**Background**

A builder of small warehouse and service robots needs a powered mecanum wheel that bolts to the vehicle as one unit: wheel, drive, position sensing and suspension. Four units carry and steer a vehicle over indoor floors with joints and door sills. This brief covers one hand of the wheel.

**Goals**

- Wheel diameter 180 mm.
- Payload per wheel 75 kg rated, 100 kg at peak.
- Wheel torque 16 N m rated and 30 N m peak; 175 rpm at 48 V; about 295 W at the wheel.
- At least 9 mm of wheel travel, with full grip in every direction throughout.
- Wheel angle reported in at least 3,600 counts a turn. The driver also needs signals for commutation and winding temperature.
- A worn roller can be changed without opening the drive.

**Constraints**

- 400 units a year.
- Mass about 5 kg, suspension included.
- No more than 185 mm from the vehicle's frame to the outermost face. Plugs aside, nothing may reach past the tread fore or aft.
- The frame takes four M8 screws on a 51 mm square.
- The vehicle supplies a three-phase servo driver on 24 to 48 V DC, a 5 V sensor supply, the fuse and the emergency stop. Its harness ends in two female M12 plugs: L-coded with 4 poles for power, A-coded with 8 poles for signals.
- Air from -20 to 55 °C, with the rated torque available throughout; protection IP44.
- The maker has CNC machining, sheet-metal work and an assembly shop. Its suppliers cast, forge, extrude, stamp, print, mould plastics and rubber, cut gears, heat-treat, plate, anodise, wind motors and populate circuit boards.

## Design

**What the floor does to the wheel**

The rated payload is 736 N a wheel, the peak 981 N. Peak torque pushes with 30 N m / 0.09 m = 333 N, and rollers at 45° add as much sideways. The contact also wanders about 20 mm to each side of the wheel's middle. These loads size the rollers, axle and suspension.

**Rollers that carry 75 kg on small bearings**

1. **Twelve rollers, 65 mm long, 26 mm at the middle.** Each must reach 15° to either side to hand over to the next. Nine would have to reach 20°. They would be about 83 mm long and only 15 mm across at the ends, leaving 1 mm round a 13 mm bearing for core and tread. A 160 mm profile arc keeps the rolling line within 0.2 mm of the 90 mm radius.

2. **Two 686 bearings at each roller end.** At hand-over the load stands 29 mm from the roller's middle and the bearing pair 26 mm. That pair takes 736 × 55/52 = 778 N, about 390 N a bearing. A single 686, rated 440 N static, would be far overloaded. The tapered end has no room for a larger one.

3. **A stout roller axle.** A 42CrMo4 sleeve, 10 mm thick between the bearings, makes each pair share its load. Inside them it is 6 mm thick over a 4.2 mm bore, and its strength in bending there, fatigue included, has still to be worked out. An M4 × 90 screw clamps caps, shims, inner rings and sleeve between two tabs, and never presses on the balls.

4. **Solid roller plates.** Bent sheet would need twelve 45° tabs a plate, and one degree of error over a 12 mm tab moves its face 0.2 mm. The rollers allow 0.06 mm. Milled aluminium rings, 12.5 mm thick, have V-notches in both faces that leave 5 mm tabs square to each roller.

**A motor and a gear inside the rollers**

5. **Gear the motor 5:1.** At a gap shear of 22 kPa, a direct motor with a 90 mm gap needs 57 mm of stack for 16 N m. Its coil ends bring that to 64 mm, and only 58 mm lie between the caps. A 100 mm gap still needs 53 mm and leaves 5 mm for everything else. With the gear, a 90 × 16 mm stator gives 22 kPa × 2π × 0.045² × 0.016 = 4.5 N m. The need is 16 / 5 / 0.94 = 3.4 N m, at 875 rpm.

6. **One planetary stage with a fixed carrier.** Sun 20, planets 40 and ring 100 teeth, module 1, give the ratio in a 10 mm face. The sun must be hollow, because the axle passes through it to the carrier. Shifting its teeth out by half a module leaves a 2 mm rim over its 14.5 mm bore.

7. **The axle stands still.** The carrier reacts 30 + 6 = 36 N m into a 12 mm hexagon. The 14 mm neck sees 16T/πd³ = 67 MPa in torsion. With bending, its 3 mm root radius reaches an estimated 350 MPa, still to be tested, so the axle is quenched and tempered 42CrMo4. A steel clamp presses on its flat. Four M4 screws at 2.6 kN each give 10.4 kN × 4.8 mm = 50 N m before the axle can tip, against 30 N m.

8. **Wheel bearings far apart.** A 6903 inboard and a 6000 outboard stand 67 mm apart. With the contact at its worst place and the side force acting, either takes about 1.3 kN at the peak, below the 6000's static rating of about 1.9 kN.

**Keeping the wheel upright as it rises**

9. **Two equal wishbones.** One swing arm, pivoted 99 mm inboard of the wheel's middle, would tilt the wheel 6° over the travel, lifting one side of the 39 mm contact path by 4 mm. A trailing arm keeps the wheel upright, but 30 N m on a 44 mm arm adds or removes 680 N of wheel load. Equal parallel wishbones, 96 mm apart, avoid both and give 10.6 mm of travel.

10. **A bought coil-over, 205 N/mm with 1,200 N preload.** The wheel load reaches it multiplied by 42/23 = 1.8. At full droop it still presses the wheel down with 1,200 × 23/42 = 657 N. A preload of 500 N would leave about 275 N, less up to 59 N through the sloping wishbones, against a push of 251 N along the roller at rated torque. The rated load uses 1.3 mm of travel, the peak 5.3 mm, and the bump stop is met at about 1,300 N. The spring then puts 2,380 N on the upper inner pin: 2,380 × (38.2/4 - 12/8) / 49.5 = 390 MPa. With the same preload, a 390 N/mm spring would make that 560 MPa. Hence the soft spring, and hardened and tempered pins.

**Leads, sensors and heat in a closed hub**

11. **Leads through the axle.** Three phase leads and two five-core cables leave by its 8 mm bore, so nothing twists. A sleeve turns them aside to two M12 sockets on a plate fixed to the knuckle. Only the vehicle's harness follows the suspension.

12. **Measure the wheel itself.** A chip on the encoder board reads a 64-pole ring in the inner cap, 1.2 mm away. That gives 32 × 128 = 4,096 counts, free of gear play. Three Hall latches in the stator's slots commutate the motor.

13. **Watch the winding.** The motor's losses are estimated at 48 W and the path to air at 1.6 to 2 K/W, a rise of 77 to 96 K. A thermistor between two coils lets the driver cut back from 105 °C and stop at 120 °C.

14. **Seal the hub.** Rubber-sealed bearings, an O-ring squeezed 20% on each cap, resin round the leads, and retaining compound on the three pins that key the ring gear through the drum's wall close it.

**Making 400 a year**

- Drum, caps, cover, stator hub and roller cores: turned aluminium, with no dedicated tooling.
- Bracket, wishbones and knuckle: milled aluminium, with reamed pivot holes.
- Axle, rotor cup, roller sleeves, spacers and pins: turned steel.
- Roller treads: 4,800 a year justify a mould. Polyurethane is moulded on each core; pins in the mould centre it by its bearing seats.
- Sun and planets: 16MnCr5, hobbed and case-hardened, bearing seats ground. Ring gear: 42CrMo4, broached.
- Carrier, axle clamp and socket plate: laser-cut steel.
- Bought: wound stator, magnets, bearings, bushes, coil-over, sockets, seals and fasteners.

**Assembly and service**

1. Bond the stator to its hub. Build the rotor, guide it in, then fit its last bearing, circlip and the boards.
2. Screw the motor to the axle's collar. Thread the leads in from outside and connect them.
3. Press on the carrier with its planets.
4. Slide the inner cap over the sockets and pot the leads. Drop the ring gear into the warmed drum, then fit drum and outer cap. The drive can now be tested.
5. Bolt on the plates. Shim each roller to 0 to 0.06 mm of play and fit its screw and nut. Tighten the inboard plate last, then fit the cover.
6. Pin the suspension together, clamp the axle and fit the sockets.

A roller comes out after one screw. The wheel comes off, sockets and all, after the clamp's four screws.

**Check against the brief**

- Diameter 180 mm: met.
- 75 kg rated: to be tested. The outermost roller bearing sees about 390 N, or an estimated 440 N with rated torque, which is its whole static rating.
- 100 kg peak: missed on the roller bearings, at 981 × 55/52 / 2 = 520 N against 440 N, and about 600 N with peak torque. Dented races are the risk, so a needle bearing must replace each ball pair, with thrust washers, seals and a hardened sleeve. It carries 2 × 600 = 1,200 N, and drawn cups need three times that as static rating, 3,600 N.
- 16 N m, 30 N m, 175 rpm and 295 W: to be tested. The peak needs about 31 kPa in the gap.
- Rated torque up to 55 °C: missed. It lasts only in air up to about 9 to 28 °C; at 55 °C expect about 12 N m. The stator must grow longer, and rotor, drum and axle with it, until the motor loses no more than (105 - 55) / 2 = 25 W; the length has to be worked out, since iron loss grows with it while copper loss falls, and costs width and weight.
- Travel of 9 mm: met, 10.6 mm and upright throughout. Full grip throughout: to be tested at rated torque, missed at the peak. At full droop the spring presses the wheel down with 657 N, and the sloping wishbones can take 14/42 of the side force off that. At rated torque, 16 / 0.09 = 178 N, this leaves 657 - 59 = 598 N against a push of 178 × √2 = 251 N along the roller, which asks for a friction of 0.42. At peak, 657 - 111 = 546 N stand against 333 × √2 = 471 N, which asks for 0.86. The tread's friction has to be measured, and must reach that higher figure, if need be with a grippier polyurethane. The preload has a price: at the rated load the wheel can drop only 1.3 mm into a dip, and a wheel that carries less than 657 N rests on its droop stop and cannot follow a dip at all. Question to the buyer: how lightly laden must the vehicle still keep its grip on uneven floors?
- 3,600 counts: to be tested; 4,096 are planned. Commutation and temperature signals: met, by three Hall latches and a thermistor wired to the signal socket.
- Roller change with the drive closed: met; one screw and its nut, both outside the hub, free a roller.
- Mass 5 kg: missed. Wheel and rollers 2.9, rotor and planets 0.6, fixed hub and knuckle 1.3, suspension 0.7: about 5.5 kg. Question to the buyer: can the vehicle bear that, and a longer stator on top? If not, the excess must come off the whole unit, with its strength worked out again: plates, drum and cover weigh only about 1.2 kg together.
- 185 mm from the frame: met as drawn, 110 + 54.5 = 164.5 mm at droop and about 167 mm at the bump stop, as the wishbones swing the wheel 2 mm outward. That leaves 18 mm for the longer stator, which must be shown to be enough.
- Nothing past the tread: met; the sockets reach 83 mm from the axle, the tread 90 mm.
- Frame screws and M12 plugs: met, with four M8 threads on a 51 mm square and two male M12 sockets, L-coded with 4 pins and A-coded with 8.
- IP44 and operation at -20 °C: to be tested.

One more point stays open: at the bump stop the lower wishbone clears the floor by 4.8 mm, less about 1 mm of tread squash. A higher sill would then strike it before the wheel has climbed. The buyer must say how high the sills are; if they are higher, the wishbone's plate has to be raised.

**Open points, not yet in the model that follows**

- Release waits for: roller bearings and sleeves, stator, tread friction, the buyer's answers on the weight, the lightest load and the sills, and the tests named above.

design.py (build123d, millimetres) builds the pieces and their assembly, and ends with product, the parts list, where each made piece names the folder of its shop programs. Its other words: bodies: what moves as one, the first standing still; joins: how the copies of a body hold; joints: a tree, each at 0 in the pose drawn; stops: copies that meet at the end of a range; loops: pins that close a linkage; couples: gears, screws, belts and cables; springs: their two ends; cables: drawn only; order: each copy with the way it comes from, and how far; show: about six seconds of the product at work; stands: false if it is held, hung or bolted down; mounted: what a wall, door or bench holds; part_of: the larger machine; in_place: wound, tied or threaded where it sits; carries: the load of its use; yearly: how many are made in a year; spec: the ratings, loads, sizes and flows of such a product; drives: what moves each axis. Part 1 of 3:

FILE: design.py
"""Mecanum wheel hub drive module: a 180 mm wheel with a geared hub motor, on a sprung double wishbone.

Hub pieces are drawn about Z, with +Z outboard and z = 0 in the middle of the rollers.
Suspension pieces are drawn as they hang, with X along their pivots and +Y inboard.
"""
import math

from build123d import *


# ---------------------------------------------------------------- wheel and rollers
WHEEL_D = 180
WHEEL_TURN = 3.5
ROLLERS, ROLLER_SKEW = 12, 45
ROLLER_D, ROLLER_L, ROLLER_ARC = 26, 65, 160
ROLLER_R = (WHEEL_D - ROLLER_D) / 2  # wheel axis to roller axis
SEAM_W, SEAM_DEEP = 0.4, 0.15  # the mould's seam round the middle of the tread
CORE_END_D = 14.6
CORE_MID_D, CORE_BORE = 20, 11.5  # crowned like the tread
ROLLER_BEARING = (6, 13, 5)  # 686-2RS: bore, outside, width
ROLLER_BEARING_SUNK = 1.5
ROLLER_BEARING_AT = ROLLER_L / 2 - ROLLER_BEARING_SUNK - 2 * ROLLER_BEARING[2]  # two at each end, the second
CORE_SEAT_AT = ROLLER_BEARING_AT - 0.05  # the bearings stop on the sleeve first, so that the nut never presses on the balls
SLEEVE_D, SLEEVE_BORE = ROLLER_BEARING[0] - 0.03, 4.2  # the roller's axle
SLEEVE_MID_D, SLEEVE_END = 10, 36.5  # stout between the bearings, so that each pair shares its load
TAB_IN, TAB_OUT = 36.5, 41.5  # faces of a plate's tab, along the roller from its middle
SPACER_D, SPACER_FLOOR = 8, 1.2  # a cap on each end of the sleeve; the nut clamps caps, shims, inner rings and sleeve
SEAT_W, SEAT_DEEP, SEAT_PLAY = SPACER_D + 0.1, 1.5, 0.03  # the cap's pocket in the tab, open to the rim
ROLLER_SHIM = (ROLLER_BEARING[0], SPACER_D, 0.1)  # under each cap; its thickness is chosen at assembly, so that the roller fills the room between its tabs
ROLLER_SHIM_AT = ROLLER_L / 2 - ROLLER_BEARING_SUNK
SPACER_AT = ROLLER_SHIM_AT + ROLLER_SHIM[2]
SPACER_L = TAB_IN + SEAT_DEEP - SEAT_PLAY - SPACER_AT
ROLLER_SCREW_L, ROLLER_HOLE = 90, 4.3

PLATE_D, PLATE_T, PLATE_AT = 171, 12.5, 23.5
PLATE_BORE = 106
ROLLER_NOTCH_SIDE, NUT_NOTCH_SIDE = 12.3, 5.6  # roller axis to the side wall of each notch
NOTCH_ROOT = 1
NOTCH_START = 72.5  # where a notch runs out

COVER_D, COVER_FACE_D, COVER_FIELD_D = 169, 144, 118
COVER_AT, COVER_H, COVER_RIM_H, COVER_LEDGE, COVER_SUNK = 37, 17.5, 9, 0.6, 1.5
COVER_WALL = 2.5
COVER_SCREW_PCD, COVER_SCREW_TURN, COVER_HOLE, COVER_SINK = 130, 30, 5.5, 11.4
STANDOFF_L, STANDOFF_STUD, STANDOFF_AF, STANDOFF_BORE, STANDOFF_THREAD_DEEP = 12, 6, 8, 8, 7.5
STRIP_L, STRIP_W, STRIP_T, STRIP_R, STRIP_PLAY = 37, 6.5, 0.5, 30, 0.2

# ---------------------------------------------------------------- hub housing
HUB_W = 78
DRUM_D, DRUM_BORE, DRUM_SEAT = 124, 108, 109.5
DRUM_LAND, DRUM_LAND_L = 110, 5  # the outer O-ring's land, wider than the ring gear that passes it
DRUM_PCD = 117
PLATE_SCREW_TURN, CAP_SCREW_TURN, DOWEL_TURN = 15, 45, 60
PLATE_HOLE, PLATE_HEAD_D, PLATE_HEAD_DEEP = 4.5, 7.5, 4.5
CAP_HOLE, CAP_HEAD_D = 3.4, 6.5
PLATE_THREAD_DEEP, CAP_THREAD_DEEP = 9.5, 7.5
DOWEL_D, DOWEL_L, DOWEL_IN = 3, 10, 3.5
DOWEL_SLIP = 3.1
CAP_FLANGE, CAP_SPIGOT, CAP_SPIGOT_BORE = 4, 4.8, 102
CAP_DOME_D, CAP_ROOM, CAP_WEB = 105, 5.5, 3
CORD, GROOVE_DEEP, GROOVE_W, GROOVE_AT = 1.5, 1.2, 2.2, 2.2
PILOT_PLAY, SLIP_PLAY, JOURNAL_PLAY, LEAD_IN = 0.05, 0.03, 0.01, 0.3
PRESS, PIN_PRESS, RING_PRESS, BEARING_PRESS = 0.04, 0.03, 0.09, 0.01
INNER_BEARING, INNER_BEARING_AT = (17, 30, 7), -37  # 6903-2RS
OUTER_BEARING, OUTER_BEARING_AT = (10, 26, 8), 29.1  # 6000-2RS
SHIM = (10, 16, 1)  # DIN 988; its thickness is chosen at assembly, for 0.1 of end play

# ---------------------------------------------------------------- planetary stage
MODULE, PRESSURE_ANGLE, BACKLASH = 1, 20, 0.08
SUN_TEETH, PLANET_TEETH = 20, 40
RING_TEETH = SUN_TEETH + 2 * PLANET_TEETH
SHIFT, RING_ADDENDUM = 0.5, 0.8  # the sun's teeth are shifted out, for a rim round the axle; those of planets and ring are shifted in
RATIO = RING_TEETH / SUN_TEETH
PLANET_R = MODULE * (SUN_TEETH + PLANET_TEETH) / 2
PLANET_TURNS = (90, 210, 330)
GEAR_AT, GEAR_W, SUN_W = 8.5, 10, 11
RING_COLLAR, RING_COLLAR_BORE = 6, 104
RING_PIN_AT, RING_PIN_TURNS = GEAR_AT - RING_COLLAR / 2, (20, 140, 260)  # their heads lie under the rollers, clear of them
RING_PIN_L, RING_PIN_HEAD = 9.5, (5, 1)
PLANET_BEARING, PLANET_LIP, PLANET_LIP_BORE = (8, 22, 7), 1.5, 19.5  # 608
PLANET_BEARING_AT = GEAR_AT + PLANET_LIP
PLANET_PIN_COLLAR, PLANET_PIN_END, PLANET_PIN_IN = 12, 2.2, 7.5
CARRIER_AT, CARRIER_T, CARRIER_EYE, CARRIER_WAIST, CARRIER_HOLLOW = 20, 8, 10, 14, 24
HEX_AF, HEX_LEAD_IN = 12, 1.1
SUN_AT, SUN_BORE, SUN_SEAT, SUN_END = GEAR_AT - (SUN_W - GEAR_W) / 2, 14.5, 18, -13  # the rotor's seat is knurled
SMALL_CLIP = dict(groove=7.6, thick=0.8, lug=3.2, back=1.5, hole=1.2, wide=2.4, gap=1.8)  # DIN 471, 8 x 0.8
LARGE_CLIP = dict(groove=16.2, thick=1, lug=3.8, back=2.3, hole=1.7, wide=3.4, gap=3.3)  # DIN 471, 17 x 1
CLIP_PLAY = 0.1

# ---------------------------------------------------------------- motor
STATOR_D, STATOR_BORE, STATOR_L, STATOR_AT = 90, 50, 16, -17
SLOTS, YOKE_D, TOOTH_W, TIP_T, SLOT_MOUTH = 24, 60, 5.5, 2, 2.4
COIL_END, COIL_GAP = 3.5, 0.4
STATOR_PIN, STATOR_PIN_R, STATOR_PIN_TURN, STATOR_NOTCH = (2, 6), 26.3, 7 * 180 / SLOTS, 2.1  # clocks the stator; its notch lies under a tooth
POLES, AIR_GAP, MAGNET_T, MAGNET_L, MAGNET_SPAN, GLUE = 20, 0.5, 2, 18, 17.9, 0.05  # the magnets lie edge to edge, and space each other
ROTOR_D, ROTOR_AT, ROTOR_FLOOR, ROTOR_WEB, ROTOR_BOSS = 102, -18, 3.5, 2.5, 26
ROTOR_BORE = STATOR_D + 2 * (AIR_GAP + MAGNET_T)
ROTOR_HOLE_D, ROTOR_HOLE_R = 16, 31
ROTOR_BEARING, ROTOR_BEARING_AT = (17, 26, 5), (-9.5, -2.5)  # 6803
ROTOR_SPACER_D, ROTOR_SPACER_T = 20, 1  # one at each end of the inner rings and two between them, so that no ball is pressed on
SUN_CLIP_AT = ROTOR_BEARING_AT[0] - ROTOR_SPACER_T
HUB_AT, HUB_FLANGE_D, HUB_NOSE_D, HUB_SEAT, HUB_SEAT_END, HUB_SHOULDER_BORE = -20, 60, 34, 28, -16, 23.5
HUB_SHOULDER_L = 1.9
HUB_SCREW_R, HUB_SCREW_TURN, HUB_THREAD_DEEP, HUB_PIN_TURN = 17.5, 45, 8, 90  # four M3 and a dowel hold the hub on the axle's collar

# ---------------------------------------------------------------- boards and sensors
BOARD_AT, BOARD_T, BOARD_SPAN, BOARD_TURN = -22, 1.6, 84, 105
BOARD_R_IN, BOARD_R_OUT, BOARD_CORNER = 21.5, 46.5, 2
BOARD_SCREW_R, BOARD_SCREW_TURN, BOARD_HOLE, BOARD_BOSS_D = 27, 19, 3.2, 7
BOARD_SCREW_TURNS = [side * BOARD_TURN + way * BOARD_SCREW_TURN for side in (1, -1) for way in (1, -1)]
HALL_R, HALL_TURNS, HALL_BODY, HALL_PITCH, HALL_LEG, HALL_HOLE = 44, (-30, 0, 30), (1.5, 4.1, 3), 1.27, 0.4, 0.75
HALL_MOUTH = 4.6
NTC_R, NTC_BODY, NTC_PITCH, NTC_LEG, NTC_HOLE = 43.7, (1.8, 2.3, 3.5), 1.9, 0.3, 0.7  # in a slot's mouth, against two coils
HEADER_R, HEADER_TURN, HEADER = 34.5, 33, (9.5, 4.1, 4.2)  # JST GH, five pins
PLUG, PLUG_OUT, LATCH, LATCH_AT = (7.5, 5.4, 3.2), 4.5, (2.4, 1, 0.4), -0.5
ENCODER_RING = (47, 57, 4)  # 64 poles of 2.56 on its face, 1.2 from the chip, which makes 128 counts of each pair
ENCODER_CHIP_R = (ENCODER_RING[0] + ENCODER_RING[1]) / 4
ENCODER_CHIP, ENCODER_LEG, ENCODER_PITCH = (4.4, 6.5, 1.2), (6.4, 0.25, 0.5), 0.65  # TSSOP20, its length along the ring's poles

# ---------------------------------------------------------------- axle
AXLE_D, AXLE_BORE, AXLE_END, AXLE_NECK = 17, 8, -60.5, 14
AXLE_SHOULDER_D, AXLE_COLLAR_D, AXLE_COLLAR_T, AXLE_ROOT = 21, 42, 3, 3
AXLE_FLAT, AXLE_FLAT_PLAY = 7, 0.1
WINDOW_AT, WINDOW_L = -23.5, 11
SEAL_D, SEAL_L, SEAL_SUNK = 10, 5, 3
SHEATH_D, SHEATH_BORE, SHEATH_BEND, SHEATH_END = 9, 8, 10.5, 32  # the leads' sleeve turns aside from the resin, clear of the spring
PHASE_D, SIGNAL_D, LEAD_R = 2.4, 2.6, 2.45
LEAD_TURNS = (0, 72, -72, 144, -144)  # three phases, Hall cable, encoder cable
LEAD_SIZES = (PHASE_D,) * 3 + (SIGNAL_D,) * 2

# ---------------------------------------------------------------- suspension
PIVOT_Y, PIVOT_Z = 99, 33  # lower inner pivot
ARM_OUT, ARM_DROP = 42, 14
ARM_L = math.hypot(ARM_OUT, ARM_DROP)
ARM_SLOPE = math.degrees(math.atan2(ARM_DROP, ARM_OUT))
ARMS_APART, BUMP = 96, 14
BRACKET_W, BRACKET_BACK, BRACKET_BELOW = 64, 11, 8
BRACKET_FRONT, BRACKET_GAP, BRACKET_TOP, BRACKET_CHIN = 10, 38.2, 7.5, 4
BRIDGES = ((13, 29, 8), (80, 87, 3))  # from, to and thickness of the bracket's two bridges
BRIDGE_CORNER = 4.5
CHASSIS_PITCH, CHASSIS_AT = 51, 50  # four M8 for the vehicle's frame
PIVOT_SINK_D, NOSE_SINK_D = 13, 11
PIN_D, PIN_PLAY, PIVOT_PIN_L, PIN_THREAD_DEEP = 8, 0.04, 58, 11
BUSH_D, BUSH_L, BUSH_FLANGE_D, BUSH_FLANGE_T = 10, 7.5, 15, 1
NOSE_R, NOSE_HOLLOW = 7.5, 5.5
EYE_R, LUG_R, LUG_HOLLOW = 7.5, 9, 6.5
TAIL, TAIL_TOP, TAIL_T = 5, 11, 6  # the lower wishbone's plate, from its pivot
LUG_W, FORK_GAP, SHOCK_GAP = 36, 36.2, 12.4
UPPER_FORK_DEEP, UPPER_SLOT_DEEP, UPPER_STEP, ARM_CORNER = 11, 16, 22, 3.5
KNUCKLE_W, KNUCKLE_T, KNUCKLE_Y, KNUCKLE_KNEE, KNUCKLE_HOLLOW = 34, 18, 50, 45, 6.5
BOSS_BACK, BOSS_SPAN, BOSS_HOLLOW = 29, (-30, 13.5), 3  # the knuckle's boss behind the axle's bed
CLAMP_L, CLAMP_T, CLAMP_PITCH, CLAMP_HOLE, CLAMP_GAP, CLAMP_THREAD_DEEP = 35, 10, (25, 8), 4.3, 0.5, 13.5
CLAMP_W, CLAMP_CORNER = 17.5, 2
SHOCK_OUT, SHOCK_DROP = 24, 1  # its lower eye, from the lower inner pivot
SHOCK_L = math.hypot(SHOCK_OUT, ARMS_APART + SHOCK_DROP)
SHOCK_LEAN = math.degrees(math.atan2(SHOCK_OUT, ARMS_APART + SHOCK_DROP))
SHOCK_EYE_D, SHOCK_EYE_W, SHOCK_NECK, SHOCK_TUBE, SHOCK_ROD, SHOCK_PISTON = 14, 12, 11, 16, 8, 12
SPRING_D, SPRING_WIRE, SPRING_TURNS, SPRING_AT, SPRING_L, SPRING_SEAT = 30, 6, 6.5, 19, 50, 3.5
GLAND_AT, GLAND_L, PISTON_L, BUMPER_T = 32, 6, 5, 3
SHEET_T, SHEET_BEND, SHEET_HOLE, SHEET_CORNER = 2.5, 2.5, 4.5, 3  # socket plate, under the clamp's screws
SHEET_FOOT_W, SHEET_W, SHEET_FLARE = 33, 52, (19, 29)
SHEET_WEB, SHEET_LEG = 51, 24
TIE_AT, TIE_W, TIE_T, TIE_HEAD, TIE_SLOT = 11, 2.5, 1, (4.5, 3.5), (3.5, 2.5)
SOCKET_OUT, SOCKET_PITCH, SOCKET_PLAY = 14, 30, 0.3  # male M12 inlets to IEC 61076-2, moulded on their leads
SOCKET_THREAD, SOCKET_FLAT, SOCKET_NOSE, SOCKET_BORE, SOCKET_DEEP = 12, 5.4, 15, 8.5, 9
SOCKET_FLANGE, SOCKET_FLANGE_T, SOCKET_BODY, SOCKET_TAIL = 14, 2, 13, 12  # each passes the inboard bearing beside the other's leads
SOCKET_NUT_AF, SOCKET_NUT_T, CONTACT_R, CONTACT_SUNK = 15, 3, 2.75, 2.5
POWER_CUPS, SIGNAL_CUPS = (45, 135, 315), (-90, 116)  # where the leads meet their contacts

AXLE_Z = WHEEL_D / 2
NOSE_Y, NOSE_Z = PIVOT_Y - ARM_OUT, PIVOT_Z - ARM_DROP
UP = (Align.CENTER, Align.CENTER, Align.MIN)
DOWN = (Align.CENTER, Align.CENTER, Align.MAX)


# ---------------------------------------------------------------- sketch helpers
def polar(r, angle):
    return r * math.cos(math.radians(angle)), r * math.sin(math.radians(angle))


def seat_d(bearing):
    """The bore that a bearing's outer ring is pressed into."""
    return bearing[1] - BEARING_PRESS


def half_section(corners):
    """Half the section of a round piece: corners are (diameter, z), with a chamfer (+) or a radius (-) third."""
    with BuildSketch() as section:
        Polygon(*[(d / 2, z) for d, z, *_ in corners], align=None)
        for d, z, edge in (corner for corner in corners if len(corner) == 3):
            vertex = section.vertices().sort_by_distance((d / 2, z))[0]
            chamfer(vertex, edge) if edge > 0 else fillet(vertex, -edge)
    return Plane.XZ * section.sketch


def ring_corners(bore, outside, length, edge=0.2):
    return [(bore, 0), (outside, 0, edge), (outside, length, edge), (bore, length)]


def ring_section(*sizes):
    return half_section(ring_corners(*sizes))


def outline(*wheels):
    """A face whose edge runs anticlockwise round circles (x, y, r); r is 0 for a corner and negative for a hollow."""
    spans = []
    for (xa, ya, ra), (xb, yb, rb) in zip(wheels, wheels[1:] + wheels[:1]):
        way = math.atan2(yb - ya, xb - xa) + math.asin((ra - rb) / math.hypot(xb - xa, yb - ya))
        out = Vector(math.sin(way), -math.cos(way))
        spans.append((Vector(xa, ya) + ra * out, Vector(xb, yb) + rb * out))
    with BuildSketch() as face:
        with BuildLine():
            for (start, end), (following, _) in zip(spans, spans[1:] + spans[:1]):
                Line(start, end)
                if (following - end).length > 1e-6:
                    TangentArc(end, following, tangent=end - start)
        make_face()
    return face.sketch


def sector(inner, outer, span):
    with BuildSketch() as face:
        with BuildLine():
            for r in (inner, outer):
                CenterArc((0, 0), r, -span / 2, span)
            for angle in (-span / 2, span / 2):
                Line(polar(inner, angle), polar(outer, angle))
        make_face()
    return face.sketch


def gear_outline(teeth, shift, addendum=1.0, dedendum=1.25, backlash=BACKLASH):
    """Involute teeth, the first on +X."""
    pitch = MODULE * teeth / 2
    base = pitch * math.cos(math.radians(PRESSURE_ANGLE))
    tip, root = pitch + (shift + addendum) * MODULE, pitch + (shift - dedendum) * MODULE
    thick = MODULE * (math.pi / 2 + 2 * shift * math.tan(math.radians(PRESSURE_ANGLE))) - backlash
    involute = lambda r: math.degrees(math.tan(math.acos(base / r)) - math.acos(base / r))
    half = lambda r: math.degrees(thick / 2 / pitch) + involute(pitch) - involute(r)
    foot = max(base, root)
    with BuildSketch() as face:
        with BuildLine():
            for k in range(teeth):
                middle = 360 * k / teeth
                for side in (1, -1):
                    ThreePointArc(*[polar(r, middle + side * half(r)) for r in (foot, (foot + tip) / 2, tip)])
                    if foot > root:
                        Line(*[polar(r, middle + side * half(foot)) for r in (root, foot)])
                CenterArc((0, 0), tip, middle - half(tip), 2 * half(tip))
                CenterArc((0, 0), root, middle + half(foot), 360 / teeth - 2 * half(foot))
        make_face()
    return face.sketch


def blind_hole(d, depth, tap_drill=None, extra=0.0):
    """The room of a blind hole going down from z = 0, with the drill's point; a thread's pilot runs on by extra."""
    pilot = tap_drill or d
    point = pilot / 2 / math.tan(math.radians(70))
    step = [(d, -depth), (pilot, -depth), (pilot, -depth - extra)] if tap_drill else [(d, -depth)]
    with BuildPart() as hole:
        revolve(half_section([(0, 0), (d, 0), *step, (0, -depth - extra - point)]), Axis.Z)
    return hole.part


PITCH = {3: 0.5, 4: 0.7, 5: 0.8, 8: 1.25}


def tapped_hole(d, depth):
    return blind_hole(d, depth, d - PITCH[d], 3 * PITCH[d])


# ---------------------------------------------------------------- rollers
ROLLER_END_D = ROLLER_D - 2 * (ROLLER_ARC - math.sqrt(ROLLER_ARC**2 - (ROLLER_L / 2) ** 2))
CORE_LAND = 1.5


def crown(end_d, mid_d, length):
    return ThreePointArc((end_d / 2, -length / 2), (mid_d / 2, 0), (end_d / 2, length / 2))


def core_section():
    end, seat, bearing = ROLLER_L / 2, CORE_SEAT_AT, seat_d(ROLLER_BEARING) / 2
    with BuildSketch() as section:
        with BuildLine():
            crown(CORE_END_D, CORE_MID_D, ROLLER_L - 2 * CORE_LAND)
            for s in (1, -1):
                Polyline((CORE_END_D / 2, s * (end - CORE_LAND)), (CORE_END_D / 2, s * end), (bearing + LEAD_IN, s * end),
                         (bearing, s * (end - LEAD_IN)), (bearing, s * seat), (CORE_BORE / 2, s * seat))
            Line((CORE_BORE / 2, -seat), (CORE_BORE / 2, seat))
        make_face()
    return Plane.XZ * section.sketch


def make_roller_core():
    with BuildPart() as core:
        revolve(core_section(), Axis.Z)
    return core.part


def make_roller_tread():
    end = ROLLER_L / 2
    with BuildPart() as tread:
        with BuildSketch(Plane.XZ) as section:
            with BuildLine():
                crown(ROLLER_END_D, ROLLER_D, ROLLER_L)
                crown(CORE_END_D, CORE_MID_D, ROLLER_L - 2 * CORE_LAND)
                for s in (1, -1):
                    Polyline((CORE_END_D / 2, s * (end - CORE_LAND)), (CORE_END_D / 2, s * end), (ROLLER_END_D / 2, s * end))
            make_face()
            fillet(section.vertices().group_by(Axis.X)[-1], 0.5)
            Polygon((ROLLER_D / 2 - SEAM_DEEP, 0), (ROLLER_D / 2 + SEAM_DEEP, -SEAM_W), (ROLLER_D / 2 + SEAM_DEEP, SEAM_W), align=None, mode=Mode.SUBTRACT)
        revolve(axis=Axis.Z)
    return tread.part


SLEEVE_HALF = [(SLEEVE_MID_D, ROLLER_BEARING_AT - 1.5), (SPACER_D, ROLLER_BEARING_AT - 0.5), (SPACER_D, ROLLER_BEARING_AT),
               (SLEEVE_D, ROLLER_BEARING_AT), (SLEEVE_D, SLEEVE_END, LEAD_IN), (SLEEVE_BORE, SLEEVE_END)]
SLEEVE_SECTION = [*SLEEVE_HALF, *[(d, -z, *edge) for d, z, *edge in reversed(SLEEVE_HALF)]]
SPACER_SECTION = [(ROLLER_BEARING[0], 0), (SPACER_D, 0, 0.2), (SPACER_D, SPACER_L, 0.2), (SLEEVE_BORE, SPACER_L),
                  (SLEEVE_BORE, SPACER_L - SPACER_FLOOR), (ROLLER_BEARING[0], SPACER_L - SPACER_FLOOR)]


def make_roller_sleeve():
    with BuildPart() as sleeve:
        revolve(half_section(SLEEVE_SECTION), Axis.Z)
    return sleeve.part


def make_roller_spacer():
    with BuildPart() as spacer:
        revolve(half_section(SPACER_SECTION), Axis.Z)
    return spacer.part


# ---------------------------------------------------------------- roller plate: z = 0 is the face toward the rollers
ROLLER_AXIS = Pos(ROLLER_R, 0, 0) * Rot(ROLLER_SKEW, 0, 0)
ROLLER_TURNS = [360 * k / ROLLERS for k in range(ROLLERS)]
ROLLER_NOTCH_APEX = (Pos(0, 0, -PLATE_AT) * ROLLER_AXIS * Pos(0, ROLLER_NOTCH_SIDE, TAB_IN)).position
NUT_NOTCH_APEX = (Pos(0, 0, -PLATE_AT) * ROLLER_AXIS * Pos(0, -NUT_NOTCH_SIDE, TAB_OUT)).position
PLATE_SECTION = [(PLATE_BORE, CAP_FLANGE, 0.5), (DRUM_D, CAP_FLANGE), (DRUM_D, 0, 0.5), (PLATE_D, 0, 0.3),
                 (PLATE_D, PLATE_T, 0.3), (PLATE_BORE, PLATE_T, 0.5)]


def notch():
    """The room of a square V-notch: apex on the X axis, open toward +Z, running out in a cone at x = 0."""
    with BuildPart() as room:
        with BuildSketch(Plane.YZ) as vee:
            Polygon((0, 0), (PLATE_T, PLATE_T), (-PLATE_T, PLATE_T), align=None)
            fillet(vee.vertices().sort_by(Axis.Y)[0], NOTCH_ROOT)
        extrude(amount=PLATE_D / 2 - NOTCH_START)
        revolve(split(vee.sketch, Plane.XZ.reverse(), mode=Mode.PRIVATE), Axis.Z, 180)
    return room.part


def roller_seat():
    """The room of a tab's pocket and hole, about the roller's axis."""
    with BuildPart() as room:
        with BuildSketch(Plane.XY.offset(TAB_IN + SEAT_DEEP)):
            with Locations((SEAT_W, 0)):
                SlotCenterToCenter(2 * SEAT_W, SEAT_W)
        extrude(amount=-SEAT_DEEP - 0.5)
        with Locations((0, 0, TAB_IN)):
            Cylinder(ROLLER_HOLE / 2, TAB_OUT - TAB_IN + 0.5, align=UP)
    return room.part


def make_roller_plate():
    room, seat = notch(), roller_seat()
    with BuildPart() as plate:
        revolve(half_section(PLATE_SECTION), Axis.Z)
        with PolarLocations(0, ROLLERS):
            with Locations(Pos(NOTCH_START, NUT_NOTCH_APEX.Y, NUT_NOTCH_APEX.Z),
                           Pos(NOTCH_START, ROLLER_NOTCH_APEX.Y, ROLLER_NOTCH_APEX.Z) * Rot(180, 0, 0)):
                add(room, mode=Mode.SUBTRACT)
            with Locations(Pos(0, 0, -PLATE_AT) * ROLLER_AXIS):
                add(seat, mode=Mode.SUBTRACT)
        with Locations((0, 0, PLATE_T)):
            with PolarLocations(DRUM_PCD / 2, 6, PLATE_SCREW_TURN):
                CounterBoreHole(PLATE_HOLE / 2, PLATE_HEAD_D / 2, PLATE_HEAD_DEEP)
            with PolarLocations(DRUM_PCD / 2, 6, CAP_SCREW_TURN):  # room for the heads of the cap screws
                Hole(CAP_HEAD_D / 2)
            with PolarLocations(COVER_SCREW_PCD / 2, 4, COVER_SCREW_TURN):  # M5 for the standoffs
                CounterBoreHole((5 - PITCH[5]) / 2, 5 / 2, STANDOFF_THREAD_DEEP)
            with Locations(polar(DRUM_PCD / 2, DOWEL_TURN)):
                Hole(DOWEL_SLIP / 2)
    return plate.part


# ---------------------------------------------------------------- cover: z = 0 is its rim
COVER_SEAT = PLATE_AT + PLATE_T + STANDOFF_L - COVER_AT
COVER_FLOOR = COVER_H - COVER_SUNK
COVER_SECTION = [(0, COVER_FLOOR), (COVER_FIELD_D - 2 * COVER_SUNK, COVER_FLOOR), (COVER_FIELD_D, COVER_H), (COVER_FACE_D, COVER_H, -1),
                 (COVER_D - 2 * COVER_LEDGE, COVER_RIM_H + 0.4), (COVER_D - 2 * COVER_LEDGE, COVER_RIM_H), (COVER_D, COVER_RIM_H),
                 (COVER_D, 0, 0.4), (COVER_D - 2 * COVER_WALL, 0, 0.4), (COVER_D - 2 * COVER_WALL, COVER_RIM_H - 1.5),
                 (COVER_FACE_D + 10, COVER_SEAT), (COVER_FIELD_D, COVER_SEAT), (COVER_FIELD_D - 4, COVER_FLOOR - COVER_WALL - STRIP_T),
                 (0, COVER_FLOOR - COVER_WALL - STRIP_T)]


def make_cover():
    with BuildPart() as cover:
        revolve(half_section(COVER_SECTION), Axis.Z)
        with BuildSketch(Plane.XY.offset(COVER_FLOOR)):
            with PolarLocations(STRIP_R, 3):
                SlotOverall(STRIP_L + 2 * STRIP_PLAY, STRIP_W + 2 * STRIP_PLAY)
        extrude(amount=-STRIP_T, mode=Mode.SUBTRACT)
        with Locations((0, 0, COVER_H)):
            with PolarLocations(COVER_SCREW_PCD / 2, 4, COVER_SCREW_TURN):
                CounterSinkHole(COVER_HOLE / 2, COVER_SINK / 2, counter_sink_angle=90)
    return cover.part


def make_reflector_strip():
    with BuildPart() as strip:
        with BuildSketch():
            SlotOverall(STRIP_L, STRIP_W)
        extrude(amount=STRIP_T)
    return strip.part


# ---------------------------------------------------------------- drum and caps
DRUM_SECTION = [(DRUM_BORE, -PLATE_AT, 0.7), (DRUM_D, -PLATE_AT, 0.3), (DRUM_D, PLATE_AT, 0.3), (DRUM_LAND, PLATE_AT, 0.7),
                (DRUM_LAND, PLATE_AT - DRUM_LAND_L), (DRUM_SEAT, PLATE_AT - DRUM_LAND_L - 1), (DRUM_SEAT, GEAR_AT - RING_COLLAR), (DRUM_BORE, GEAR_AT - RING_COLLAR)]
FLIP = Rot(180, 0, 0)  # the inboard side is the outboard side turned over


def make_drum():
    plate_hole, cap_hole, dowel_hole = tapped_hole(4, PLATE_THREAD_DEEP), tapped_hole(3, CAP_THREAD_DEEP), blind_hole(DOWEL_D, DOWEL_IN)
    with BuildPart() as drum:
        revolve(half_section(DRUM_SECTION), Axis.Z)
        with Locations(Pos(0, 0, PLATE_AT), FLIP * Pos(0, 0, PLATE_AT)):
            with PolarLocations(DRUM_PCD / 2, 6, PLATE_SCREW_TURN):
                add(plate_hole, mode=Mode.SUBTRACT)
            with PolarLocations(DRUM_PCD / 2, 6, CAP_SCREW_TURN):
                add(cap_hole, mode=Mode.SUBTRACT)
            with Locations(polar(DRUM_PCD / 2, DOWEL_TURN)):
                add(dowel_hole, mode=Mode.SUBTRACT)
        with PolarLocations(DRUM_PCD / 2, 3, RING_PIN_TURNS[0]):
            with Locations((0, 0, RING_PIN_AT)):
                Cylinder(DOWEL_D / 2, DOWEL_L, rotation=(0, 90, 0), mode=Mode.SUBTRACT)
    return drum.part


def cap_section(bore, boss_d, centre):
    """A cap for that bore of the drum; z = 0 lies on the drum's end, and centre runs from the boss's face to the inside."""
    spigot, groove, dome = bore - PILOT_PLAY, bore - 2 * GROOVE_DEEP, CAP_ROOM + CAP_WEB
    near, far = -GROOVE_AT + GROOVE_W / 2, -GROOVE_AT - GROOVE_W / 2
    return [(CAP_SPIGOT_BORE, CAP_ROOM, 4), (CAP_SPIGOT_BORE, -CAP_SPIGOT, 0.3), (spigot, -CAP_SPIGOT, 0.5), (spigot, far), (groove, far),
            (groove, near), (spigot, near), (spigot, 0), (DRUM_D - PILOT_PLAY, 0, 0.3), (DRUM_D - PILOT_PLAY, CAP_FLANGE, 0.5),
            (CAP_DOME_D, CAP_FLANGE, -0.5), (CAP_DOME_D, dome, 1.5), (boss_d, dome, -2), (boss_d, CAP_BOSS, 1), *centre]


CAP_BOSS = HUB_W / 2 - PLATE_AT
INNER_SEAT, OUTER_SEAT = -INNER_BEARING_AT - PLATE_AT, OUTER_BEARING_AT + OUTER_BEARING[2] - PLATE_AT
ENCODER_RING_AT = INNER_SEAT - INNER_BEARING[2]
INNER_CAP_SECTION = cap_section(DRUM_BORE, 42, [(25, CAP_BOSS, 0.5), (25, INNER_SEAT), (seat_d(INNER_BEARING), INNER_SEAT),
                                                (seat_d(INNER_BEARING), ENCODER_RING_AT, 0.5),
                                                (ENCODER_RING[1] + 2 * GLUE, ENCODER_RING_AT), (ENCODER_RING[1] + 2 * GLUE, CAP_ROOM, 0.3)])
OUTER_RELIEF = (21, 0.5)  # clears the bearing's inner ring
OUTER_CAP_SECTION = cap_section(DRUM_LAND, 38, [(0, CAP_BOSS), *[(d, OUTER_SEAT + OUTER_RELIEF[1]) for d in (0, OUTER_RELIEF[0])],
                                                (OUTER_RELIEF[0], OUTER_SEAT), (seat_d(OUTER_BEARING), OUTER_SEAT), (seat_d(OUTER_BEARING), CAP_ROOM, 0.5)])


def end_cap(section):
    with BuildPart() as cap:
        revolve(half_section(section), Axis.Z)
        with PolarLocations(DRUM_PCD / 2, 6, PLATE_SCREW_TURN):
            Hole(PLATE_HOLE / 2)
        with PolarLocations(DRUM_PCD / 2, 6, CAP_SCREW_TURN):
            Hole(CAP_HOLE / 2)
        with Locations(polar(DRUM_PCD / 2, DOWEL_TURN)):
            Hole(DOWEL_SLIP / 2)
    return cap.part


def make_inner_cap():
    return end_cap(INNER_CAP_SECTION)


def make_outer_cap():
    return end_cap(OUTER_CAP_SECTION)


# ---------------------------------------------------------------- gears
SUN_TIP_D, PLANET_TIP_D = MODULE * (SUN_TEETH + 2 + 2 * SHIFT), MODULE * (PLANET_TEETH + 2 - 2 * SHIFT)
RING_TIP_D = MODULE * (RING_TEETH - 2 * RING_ADDENDUM - 2 * SHIFT)


def cut_teeth(teeth, shift, length):
    """The gaps between the teeth of an outside gear, from z = 0 up."""
    form = gear_outline(teeth, shift, addendum=1.1)
    with BuildPart() as gaps:
        with BuildSketch():
            Circle(MODULE * (teeth / 2 + 3))
            add(form, mode=Mode.SUBTRACT)
        extrude(amount=length)
    return gaps.part


RING_SECTION = [(RING_COLLAR_BORE, -RING_COLLAR), (DRUM_SEAT + RING_PRESS, -RING_COLLAR, 0.3), (DRUM_SEAT + RING_PRESS, GEAR_W, 0.3),
                (RING_TIP_D, GEAR_W), (RING_TIP_D, 0), (RING_COLLAR_BORE, 0)]
RING_SLOT_DEEP = RING_COLLAR / 2 + DOWEL_SLIP / 2


def ring_broach():
    """The room inside the ring gear: a tooth of the ring stands on +X."""
    return Rot(0, 0, 180 / RING_TEETH) * gear_outline(RING_TEETH, -SHIFT, addendum=1.25, dedendum=RING_ADDENDUM + 0.1, backlash=-BACKLASH)


def make_ring_gear():
    with BuildPart() as ring:
        revolve(half_section(RING_SECTION), Axis.Z)
        extrude(ring_broach(), GEAR_W, dir=(0, 0, 1), mode=Mode.SUBTRACT)
        with BuildSketch(Plane.XY.offset(-RING_COLLAR)):  # open slots, which drop over the drum's pins
            with PolarLocations(DRUM_SEAT / 2, 3, RING_PIN_TURNS[0]):
                Rectangle(DOWEL_L, DOWEL_SLIP)
        extrude(amount=RING_SLOT_DEEP, mode=Mode.SUBTRACT)
    return ring.part


RING_PIN_SECTION = [(0, -RING_PIN_L), (DOWEL_D + PIN_PRESS, -RING_PIN_L, LEAD_IN), (DOWEL_D + PIN_PRESS, 0), (RING_PIN_HEAD[0], 0),
                    RING_PIN_HEAD, (0, RING_PIN_HEAD[1])]


def make_ring_pin():
    with BuildPart() as pin:
        revolve(half_section(RING_PIN_SECTION), Axis.Z)
    return pin.part


PLANET_SECTION = [(PLANET_LIP_BORE, 0), (PLANET_TIP_D, 0, 0.4), (PLANET_TIP_D, GEAR_W, 0.4), (seat_d(PLANET_BEARING), GEAR_W, 0.5),
                  (seat_d(PLANET_BEARING), PLANET_LIP), (PLANET_LIP_BORE, PLANET_LIP)]


def make_planet_gear():
    gaps = cut_teeth(PLANET_TEETH, -SHIFT, GEAR_W)
    with BuildPart() as planet:
        revolve(half_section(PLANET_SECTION), Axis.Z)
        add(gaps, mode=Mode.SUBTRACT)
    return planet.part


def clip_groove(d, clip, at):
    """Corners of a circlip's groove whose upper flank lies at that z."""
    low = at - clip["thick"] - CLIP_PLAY
    return [(d, low), (clip["groove"], low), (clip["groove"], at), (d, at)]


SUN_JOURNAL = ROTOR_BEARING[0] + BEARING_PRESS
SUN_SECTION = [(SUN_BORE, SUN_END, LEAD_IN), (SUN_JOURNAL, SUN_END, LEAD_IN), *clip_groove(SUN_JOURNAL, LARGE_CLIP, SUN_CLIP_AT),
               (SUN_JOURNAL, ROTOR_FLOOR), (SUN_SEAT + PRESS, ROTOR_FLOOR, 0.2), (SUN_SEAT + PRESS, SUN_AT), (SUN_TIP_D, SUN_AT, 0.4),
               (SUN_TIP_D, SUN_AT + SUN_W, 0.4), (SUN_BORE, SUN_AT + SUN_W, 0.4)]


def make_sun_shaft():
    gaps = cut_teeth(SUN_TEETH, SHIFT, SUN_W)
    with BuildPart() as sun:
        revolve(half_section(SUN_SECTION), Axis.Z)
        with Locations((0, 0, SUN_AT)):
            add(gaps, mode=Mode.SUBTRACT)
    return sun.part


PLANET_PIN_SEAT = CARRIER_AT - PLANET_BEARING_AT
PLANET_JOURNAL, PLANET_SHANK = PLANET_BEARING[0] - JOURNAL_PLAY, PLANET_BEARING[0] + PIN_PRESS
PLANET_PIN_SECTION = [(0, -PLANET_PIN_END), (PLANET_JOURNAL, -PLANET_PIN_END, 0.4), *clip_groove(PLANET_JOURNAL, SMALL_CLIP, 0),
                      (PLANET_JOURNAL, PLANET_BEARING[2]), (PLANET_PIN_COLLAR, PLANET_BEARING[2], 0.2), (PLANET_PIN_COLLAR, PLANET_PIN_SEAT, 0.2),
                      (PLANET_SHANK, PLANET_PIN_SEAT), (PLANET_SHANK, PLANET_PIN_SEAT + PLANET_PIN_IN, 0.5), (0, PLANET_PIN_SEAT + PLANET_PIN_IN)]


def make_planet_pin():
    with BuildPart() as pin:
        revolve(half_section(PLANET_PIN_SECTION), Axis.Z)
    return pin.part


def carrier_outline():
    return outline(*[wheel for turn in PLANET_TURNS for wheel in (
        (*polar(PLANET_R, turn), CARRIER_EYE), (*polar(CARRIER_WAIST + CARRIER_HOLLOW, turn + 60), -CARRIER_HOLLOW))])


def make_planet_carrier():
    with BuildPart() as carrier:
        extrude(carrier_outline(), CARRIER_T, dir=(0, 0, 1))
        with BuildSketch():
            RegularPolygon(HEX_AF / 2, 6, major_radius=False)
            with PolarLocations(PLANET_R, 3, PLANET_TURNS[0]):
                Circle(PLANET_BEARING[0] / 2)
        extrude(amount=CARRIER_T, mode=Mode.SUBTRACT)
        chamfer(carrier.faces().sort_by(Axis.Z)[0].edges().filter_by(GeomType.CIRCLE).group_by(SortBy.RADIUS)[0], LEAD_IN)
    return carrier.part


# ---------------------------------------------------------------- motor
ROTOR_SECTION = [(ROTOR_BORE, ROTOR_AT, 0.3), (ROTOR_D, ROTOR_AT, 0.3), (ROTOR_D, ROTOR_FLOOR + ROTOR_WEB, 1), (ROTOR_BOSS + 4, ROTOR_FLOOR + ROTOR_WEB),
                 (ROTOR_BOSS, SUN_AT), (SUN_SEAT, SUN_AT, 0.3), (SUN_SEAT, ROTOR_FLOOR, 0.3), (ROTOR_BORE - 2, ROTOR_FLOOR, -1),
                 (ROTOR_BORE - 2, ROTOR_AT + MAGNET_L), (ROTOR_BORE, ROTOR_AT + MAGNET_L)]


def make_rotor_cup():
    with BuildPart() as cup:
        revolve(half_section(ROTOR_SECTION), Axis.Z)
        with PolarLocations(ROTOR_HOLE_R, 6):
            Hole(ROTOR_HOLE_D / 2)
    return cup.part


HUB_NOSE = ROTOR_BEARING_AT[1] + ROTOR_BEARING[2]
ROTOR_SPACER_BORE = ROTOR_BEARING[0] + 0.1
ROTOR_SPACERS_AT = (HUB_NOSE, *[ROTOR_BEARING_AT[1] - k * ROTOR_SPACER_T for k in (1, 2)], SUN_CLIP_AT)


def make_rotor_spacer():
    with BuildPart() as spacer:
        revolve(ring_section(ROTOR_SPACER_BORE, ROTOR_SPACER_D, ROTOR_SPACER_T, 0.1), Axis.Z)
    return spacer.part


def make_rotor_magnet():
    with BuildPart() as magnet:
        extrude(sector(STATOR_D / 2 + AIR_GAP, ROTOR_BORE / 2 - GLUE, MAGNET_SPAN), MAGNET_L, dir=(0, 0, 1))
    return magnet.part


def make_stator():
    with BuildPart() as stator:
        with BuildSketch():
            Circle(STATOR_D / 2)
            Circle(STATOR_D / 2 - TIP_T, mode=Mode.SUBTRACT)
            with PolarLocations(STATOR_D / 2, SLOTS):
                Rectangle(3 * TIP_T, SLOT_MOUTH, mode=Mode.SUBTRACT)
            with Locations(*[Rot(0, 0, BOARD_TURN + turn) * Pos(HALL_R, 0) for turn in HALL_TURNS]):  # wider for the Hall sensors
                Rectangle(2 * TIP_T, HALL_MOUTH, mode=Mode.SUBTRACT)
            with PolarLocations(STATOR_BORE / 2, SLOTS, 180 / SLOTS):
                Rectangle((STATOR_D - STATOR_BORE - TIP_T) / 2, TOOTH_W, align=(Align.MIN, Align.CENTER))
            Circle(YOKE_D / 2)
            Circle(STATOR_BORE / 2, mode=Mode.SUBTRACT)
            with PolarLocations(STATOR_PIN_R - STATOR_NOTCH / 2, 1, STATOR_PIN_TURN):
                SlotCenterToCenter(STATOR_NOTCH + 2 * GLUE, STATOR_NOTCH, mode=Mode.SUBTRACT)
        extrude(amount=STATOR_L)
    return stator.part


def make_stator_winding():
    inner, outer = YOKE_D / 2 + 0.5, STATOR_D / 2 - TIP_T - 0.7
    with BuildPart() as coil:
        for r in (inner, outer):
            width = 2 * r * math.tan(math.pi / SLOTS) - COIL_GAP
            with BuildSketch(Plane.YZ.offset(r)):
                with Locations((0, STATOR_L / 2)):
                    RectangleRounded(width, STATOR_L + 2 * COIL_END, 3)
        loft(ruled=True)
        Box(STATOR_D, TOOTH_W + 0.1, STATOR_L, align=UP, mode=Mode.SUBTRACT)
    with BuildPart() as winding:
        with PolarLocations(0, SLOTS, 180 / SLOTS):
            add(coil.part)
        with BuildSketch(Plane.XY.offset(STATOR_L + 0.5)):  # the wires from coil to coil
            Circle(inner + 1)
            Circle(inner - 2, mode=Mode.SUBTRACT)
        extrude(amount=2)
    return winding.part


HUB_BORE, HUB_SHOULDER_AT = ROTOR_BEARING[1] + 2 * JOURNAL_PLAY, ROTOR_BEARING_AT[1] - HUB_SHOULDER_L  # the outer rings slide in, and are bonded
HUB_RECESS = 2 * BOARD_SCREW_R - BOARD_BOSS_D - 1
HUB_SECTION = [(HUB_SEAT, HUB_AT, 0.5), (HUB_RECESS, HUB_AT), (HUB_RECESS, BOARD_AT), (HUB_FLANGE_D, BOARD_AT), (HUB_FLANGE_D, STATOR_AT, 0.3),
               (STATOR_BORE - PILOT_PLAY, STATOR_AT), (STATOR_BORE - PILOT_PLAY, STATOR_AT + STATOR_L, 0.7), (HUB_NOSE_D, STATOR_AT + STATOR_L, -1),
               (HUB_NOSE_D, HUB_NOSE, 0.5), (HUB_BORE, HUB_NOSE, 0.4), (HUB_BORE, ROTOR_BEARING_AT[1]), (HUB_SHOULDER_BORE, ROTOR_BEARING_AT[1]),
               (HUB_SHOULDER_BORE, HUB_SHOULDER_AT), (HUB_BORE, HUB_SHOULDER_AT), (HUB_BORE, ROTOR_BEARING_AT[0] - 1, 0.4),
               (HUB_SEAT, ROTOR_BEARING_AT[0] - 1)]
HUB_SCREWS = [polar(HUB_SCREW_R, HUB_SCREW_TURN + 90 * k) for k in range(4)]
HUB_PIN, STATOR_KEY = polar(HUB_SCREW_R, HUB_PIN_TURN), polar(STATOR_PIN_R, STATOR_PIN_TURN)
HUB_PIN_IN = DOWEL_L - AXLE_COLLAR_T
BOARD_SCREWS = [polar(BOARD_SCREW_R, turn) for turn in BOARD_SCREW_TURNS]


def make_stator_hub():
    screw_hole, pin_hole = tapped_hole(3, HUB_THREAD_DEEP), blind_hole(DOWEL_D, HUB_PIN_IN)
    with BuildPart() as hub:
        revolve(half_section(HUB_SECTION), Axis.Z)
        with BuildSketch(Plane.XY.offset(BOARD_AT)):  # four bosses carry the boards
            Circle(HUB_FLANGE_D)
            with Locations(*BOARD_SCREWS):
                Circle(BOARD_BOSS_D / 2, mode=Mode.SUBTRACT)
        extrude(amount=HUB_AT - BOARD_AT, mode=Mode.SUBTRACT)
        with Locations(*BOARD_SCREWS):
            Hole(3 / 2)
        with Locations(STATOR_KEY):
            Hole(STATOR_PIN[0] / 2)
        with Locations(*[Pos(*spot, HUB_AT) * FLIP for spot in HUB_SCREWS]):
            add(screw_hole, mode=Mode.SUBTRACT)
        with Locations(Pos(*HUB_PIN, HUB_AT) * FLIP):
            add(pin_hole, mode=Mode.SUBTRACT)
    return hub.part


HEX_END, AXLE_TIP = CARRIER_AT + CARRIER_T - 0.2, OUTER_BEARING_AT + OUTER_BEARING[2] - 0.5
INNER_JOURNAL, OUTER_JOURNAL = INNER_BEARING[0] - JOURNAL_PLAY, OUTER_BEARING[0] - JOURNAL_PLAY
SEAL_FLOOR, COLLAR_AT = AXLE_END + SEAL_SUNK + SEAL_L, HUB_AT - AXLE_COLLAR_T
AXLE_SECTION = [(0, WINDOW_AT + 2.5), (AXLE_BORE, WINDOW_AT + 1), (AXLE_BORE, SEAL_FLOOR), (SEAL_D, SEAL_FLOOR), (SEAL_D, AXLE_END, 0.5),
                (AXLE_D - PILOT_PLAY, AXLE_END, 0.5), (AXLE_D - PILOT_PLAY, INNER_BEARING_AT - 1.5), (INNER_JOURNAL, INNER_BEARING_AT - 1),
                (INNER_JOURNAL, INNER_BEARING_AT + INNER_BEARING[2]), (AXLE_SHOULDER_D, INNER_BEARING_AT + INNER_BEARING[2], 0.3),
                (AXLE_SHOULDER_D, COLLAR_AT, -1), (AXLE_COLLAR_D, COLLAR_AT, 0.3), (AXLE_COLLAR_D, HUB_AT, 0.3), (HUB_SEAT - SLIP_PLAY, HUB_AT),
                (HUB_SEAT - SLIP_PLAY, HUB_SEAT_END, 0.6), (AXLE_NECK, HUB_SEAT_END, -AXLE_ROOT), (AXLE_NECK, HEX_END, HEX_LEAD_IN),
                (OUTER_JOURNAL, HEX_END), (OUTER_JOURNAL, AXLE_TIP, 0.5), (0, AXLE_TIP)]


def make_axle():
    with BuildPart() as axle:
        revolve(half_section(AXLE_SECTION), Axis.Z)
        with BuildSketch(Plane.XY.offset(CARRIER_AT)):  # hexagon, pressed into the carrier
            Circle(AXLE_NECK)
            RegularPolygon((HEX_AF + PRESS) / 2, 6, major_radius=False, mode=Mode.SUBTRACT)
        extrude(amount=HEX_END - CARRIER_AT, mode=Mode.SUBTRACT)
        with BuildSketch(Plane.YZ):  # window for the leads
            with Locations((0, WINDOW_AT)):
                SlotOverall(WINDOW_L, AXLE_BORE, rotation=90)
        extrude(amount=AXLE_COLLAR_D, both=True, mode=Mode.SUBTRACT)
        with Locations((-AXLE_FLAT, 0, -KNUCKLE_Y)):  # flat for the clamp
            Box(AXLE_D, AXLE_D, KNUCKLE_T + AXLE_FLAT_PLAY, align=(Align.MAX, Align.CENTER, Align.CENTER), mode=Mode.SUBTRACT)
        with Locations(*HUB_SCREWS):
            Hole(CAP_HOLE / 2)
        with Locations(HUB_PIN):
            Hole(DOWEL_SLIP / 2)
    return axle.part


# ---------------------------------------------------------------- boards
HEADER_PLACES = [Rot(0, 0, way * HEADER_TURN) * Pos(HEADER_R, 0, BOARD_T) * Rot(0, 0, 90 + 90 * way) for way in (-1, 1)]


HALL_LEGS = [Rot(0, 0, turn) * Pos(HALL_R, leg * HALL_PITCH) for turn in HALL_TURNS for leg in (-1, 0, 1)]
NTC_LEGS = [Pos(NTC_R, leg * NTC_PITCH / 2) for leg in (-1, 1)]
LEG_L = STATOR_AT - BOARD_AT + BOARD_T + 0.6

def board_outline():
    blank = sector(BOARD_R_IN, BOARD_R_OUT, BOARD_SPAN)
    with BuildSketch() as shape:
        add(blank)
        fillet(shape.vertices(), BOARD_CORNER)
    return shape.sketch


def sector_board(legs, leg_hole):
    with BuildPart() as board:
        extrude(board_outline(), BOARD_T, dir=(0, 0, 1))
        with Locations(*[polar(BOARD_SCREW_R, way * BOARD_SCREW_TURN) for way in (1, -1)]):
            Hole(BOARD_HOLE / 2)
        with Locations(*legs):
            Hole(leg_hole / 2)
    return board.part


def make_hall_board():
    return sector_board(HALL_LEGS, HALL_HOLE)


def make_encoder_board():
    return sector_board(NTC_LEGS, NTC_HOLE)


def make_hall_sensor():
    with BuildPart() as sensor:
        Box(*HALL_BODY, align=UP)
        with GridLocations(0, HALL_PITCH, 1, 3):
            Box(HALL_LEG, HALL_LEG, LEG_L, align=DOWN)
    return sensor.part


def make_winding_thermistor():
    with BuildPart() as sensor:
        Box(*NTC_BODY, align=UP)
        fillet(sensor.edges().group_by(Axis.Z)[-1], 0.6)
        with GridLocations(0, NTC_PITCH, 1, 2):
            Cylinder(NTC_LEG / 2, LEG_L, align=DOWN)
    return sensor.part


def make_encoder_chip():
    with BuildPart() as chip:
        Box(*ENCODER_CHIP, align=UP)
        with GridLocations(0, ENCODER_PITCH, 1, 10):
            Box(*ENCODER_LEG, align=UP)
    return chip.part


def make_board_header():
    with BuildPart() as header:
        Box(*HEADER, align=UP)
        with Locations((0, PLUG[1] / 2 - PLUG_OUT, HEADER[2] / 2)):
            Box(PLUG[0] + 0.05, PLUG[1], PLUG[2] + 0.05, mode=Mode.SUBTRACT)
        with Locations((0, LATCH_AT, HEADER[2] / 2)):  # window for the plug's latch
            Box(LATCH[0] + 0.2, LATCH[1] + 0.05, HEADER[2], align=UP, mode=Mode.SUBTRACT)
    return header.part


def make_board_plug():
    with BuildPart() as plug:
        with Locations((0, PLUG[1] / 2 - PLUG_OUT, HEADER[2] / 2)):
            Box(*PLUG)
        with Locations((0, LATCH_AT, (HEADER[2] + PLUG[2]) / 2)):
            Box(*LATCH, align=UP)
    return plug.part


def make_encoder_ring():
    with BuildPart() as ring:
        revolve(ring_section(*ENCODER_RING), Axis.Z)
    return ring.part


def make_cable_seal():
    """Resin, poured round the five leads in the axle's mouth."""
    with BuildPart() as seal:
        Cylinder(SEAL_D / 2, SEAL_L, align=UP)
        for turn, d in zip(LEAD_TURNS, LEAD_SIZES):
            with Locations(polar(LEAD_R, turn)):
                Hole(d / 2)
    return seal.part


def make_lead_sleeve():
    """z = 0 lies on the resin."""
    with BuildPart() as sleeve:
        with BuildLine():
            bend = TangentArc((0, 0, 0), (-SHEATH_BEND, 0, -SHEATH_BEND), tangent=(0, 0, -1))
            Line(bend @ 1, (-SHEATH_END, 0, -SHEATH_BEND))
        with BuildSketch():
            Circle(SHEATH_D / 2)
            Circle(SHEATH_BORE / 2, mode=Mode.SUBTRACT)
        sweep()
    return sleeve.part


# ---------------------------------------------------------------- suspension
def across(profile, width):
    """A side profile (y, z), extruded evenly to both sides of x = 0."""
    return extrude(Plane.YZ * profile, width / 2, both=True)


def cross_hole(y, z, d, length, sink_d=0):
    """A reamed hole along X with a lead-in at both ends of its length; with sink_d, counterbored down to them."""
    mouth, end = d + 2 * LEAD_IN, length / 2
    half = [(d, end - LEAD_IN), (mouth, end), *([(sink_d, end), (sink_d, BRACKET_W), (0, BRACKET_W)] if sink_d else [(0, end)])]
    section = half_section([*half, *[(across_hole, -along) for across_hole, along in reversed(half)]])
    with Locations(Pos(0, y, z) * Rot(0, 90, 0)):
        add(revolve(section, Axis.Z, mode=Mode.PRIVATE), mode=Mode.SUBTRACT)


def bracket_profile():
    return outline((BRACKET_CHIN - BRACKET_FRONT, BRACKET_CHIN - BRACKET_BELOW, BRACKET_CHIN), (BRACKET_BACK - 0.5, 0.5 - BRACKET_BELOW, 0.5),
                   (BRACKET_BACK, BRIDGES[1][1] + 1, 0), (0, ARMS_APART, BRACKET_TOP), (-BRACKET_FRONT, ARMS_APART - BRACKET_TOP, 0))


BRACKET_WINDOW = (BRIDGES[0][1], BRIDGES[1][0])


def make_chassis_bracket():
    """Its origin is the lower inner pivot."""
    (low, _, low_t), (_, high, high_t) = BRIDGES
    with BuildPart() as bracket:
        across(bracket_profile(), BRACKET_W)
        for thick, start in ((low_t, -ARMS_APART), (high_t, sum(BRACKET_WINDOW) / 2)):
            with Locations((0, BRACKET_BACK - thick, start)):
                Box(BRACKET_GAP, ARMS_APART, 3 * ARMS_APART, align=(Align.CENTER, Align.MAX, Align.MIN), mode=Mode.SUBTRACT)
        with BuildSketch(Plane.XZ):
            for start, end in ((-ARMS_APART, low), BRACKET_WINDOW, (high, 2 * ARMS_APART)):
                with Locations((0, (start + end) / 2)):
                    RectangleRounded(BRACKET_GAP, end - start, BRIDGE_CORNER)
        extrude(amount=2 * BRACKET_BACK, both=True, mode=Mode.SUBTRACT)
        with Locations(*[(side * PIVOT_PIN_L, 0, high) for side in (1, -1)]):  # the head is as wide as its pin is long
            Box(PIVOT_PIN_L, ARMS_APART, ARMS_APART, align=UP, mode=Mode.SUBTRACT)
        cross_hole(0, 0, PIN_D, PIVOT_PIN_L, PIVOT_SINK_D)
        cross_hole(0, ARMS_APART, PIN_D, PIVOT_PIN_L)
        with Locations(Plane.XZ * Pos(0, CHASSIS_AT)):
            with GridLocations(CHASSIS_PITCH, CHASSIS_PITCH, 2, 2):
                Hole(8 / 2)
    return bracket.part


LUG_FRONT = SHOCK_OUT + SHOCK_EYE_D / 2


def lower_plate_profile():
    hollow_y = math.sqrt((NOSE_R + NOSE_HOLLOW + 0.2) ** 2 - (ARM_DROP - TAIL_TOP + NOSE_HOLLOW) ** 2) - ARM_OUT
    return outline((-ARM_OUT, -ARM_DROP, NOSE_R), (TAIL - 0.5, 0.5 - TAIL_TOP - TAIL_T, 0.5), (TAIL, -TAIL_TOP, 0),
                   (hollow_y, NOSE_HOLLOW - TAIL_TOP, -NOSE_HOLLOW))


def lower_lug_profile():
    return outline((-LUG_FRONT, -ARM_DROP, 0), (TAIL, -ARM_DROP, 0), (TAIL + LUG_HOLLOW, -TAIL_TOP - 1, -LUG_HOLLOW), (0, 0, LUG_R),
                   (-SHOCK_OUT, -SHOCK_DROP, SHOCK_EYE_D / 2))


def make_lower_wishbone():
    """Its origin is its inner pivot."""
    with BuildPart() as arm:
        across(lower_plate_profile(), BRACKET_W)
        across(lower_lug_profile(), LUG_W)
        with Locations((0, 0, -TAIL_TOP)):
            Box(SHOCK_GAP, 2 * ARM_OUT, ARM_OUT, align=UP, mode=Mode.SUBTRACT)
        with Locations((0, -LUG_FRONT, 0)):
            Box(FORK_GAP, ARM_OUT, 2 * ARM_OUT, align=(Align.CENTER, Align.MAX, Align.CENTER), mode=Mode.SUBTRACT)
        cross_hole(0, 0, BUSH_D, LUG_W)
        cross_hole(-SHOCK_OUT, -SHOCK_DROP, PIN_D, LUG_W)
        cross_hole(-ARM_OUT, -ARM_DROP, PIN_D, PIVOT_PIN_L, NOSE_SINK_D)
    return arm.part
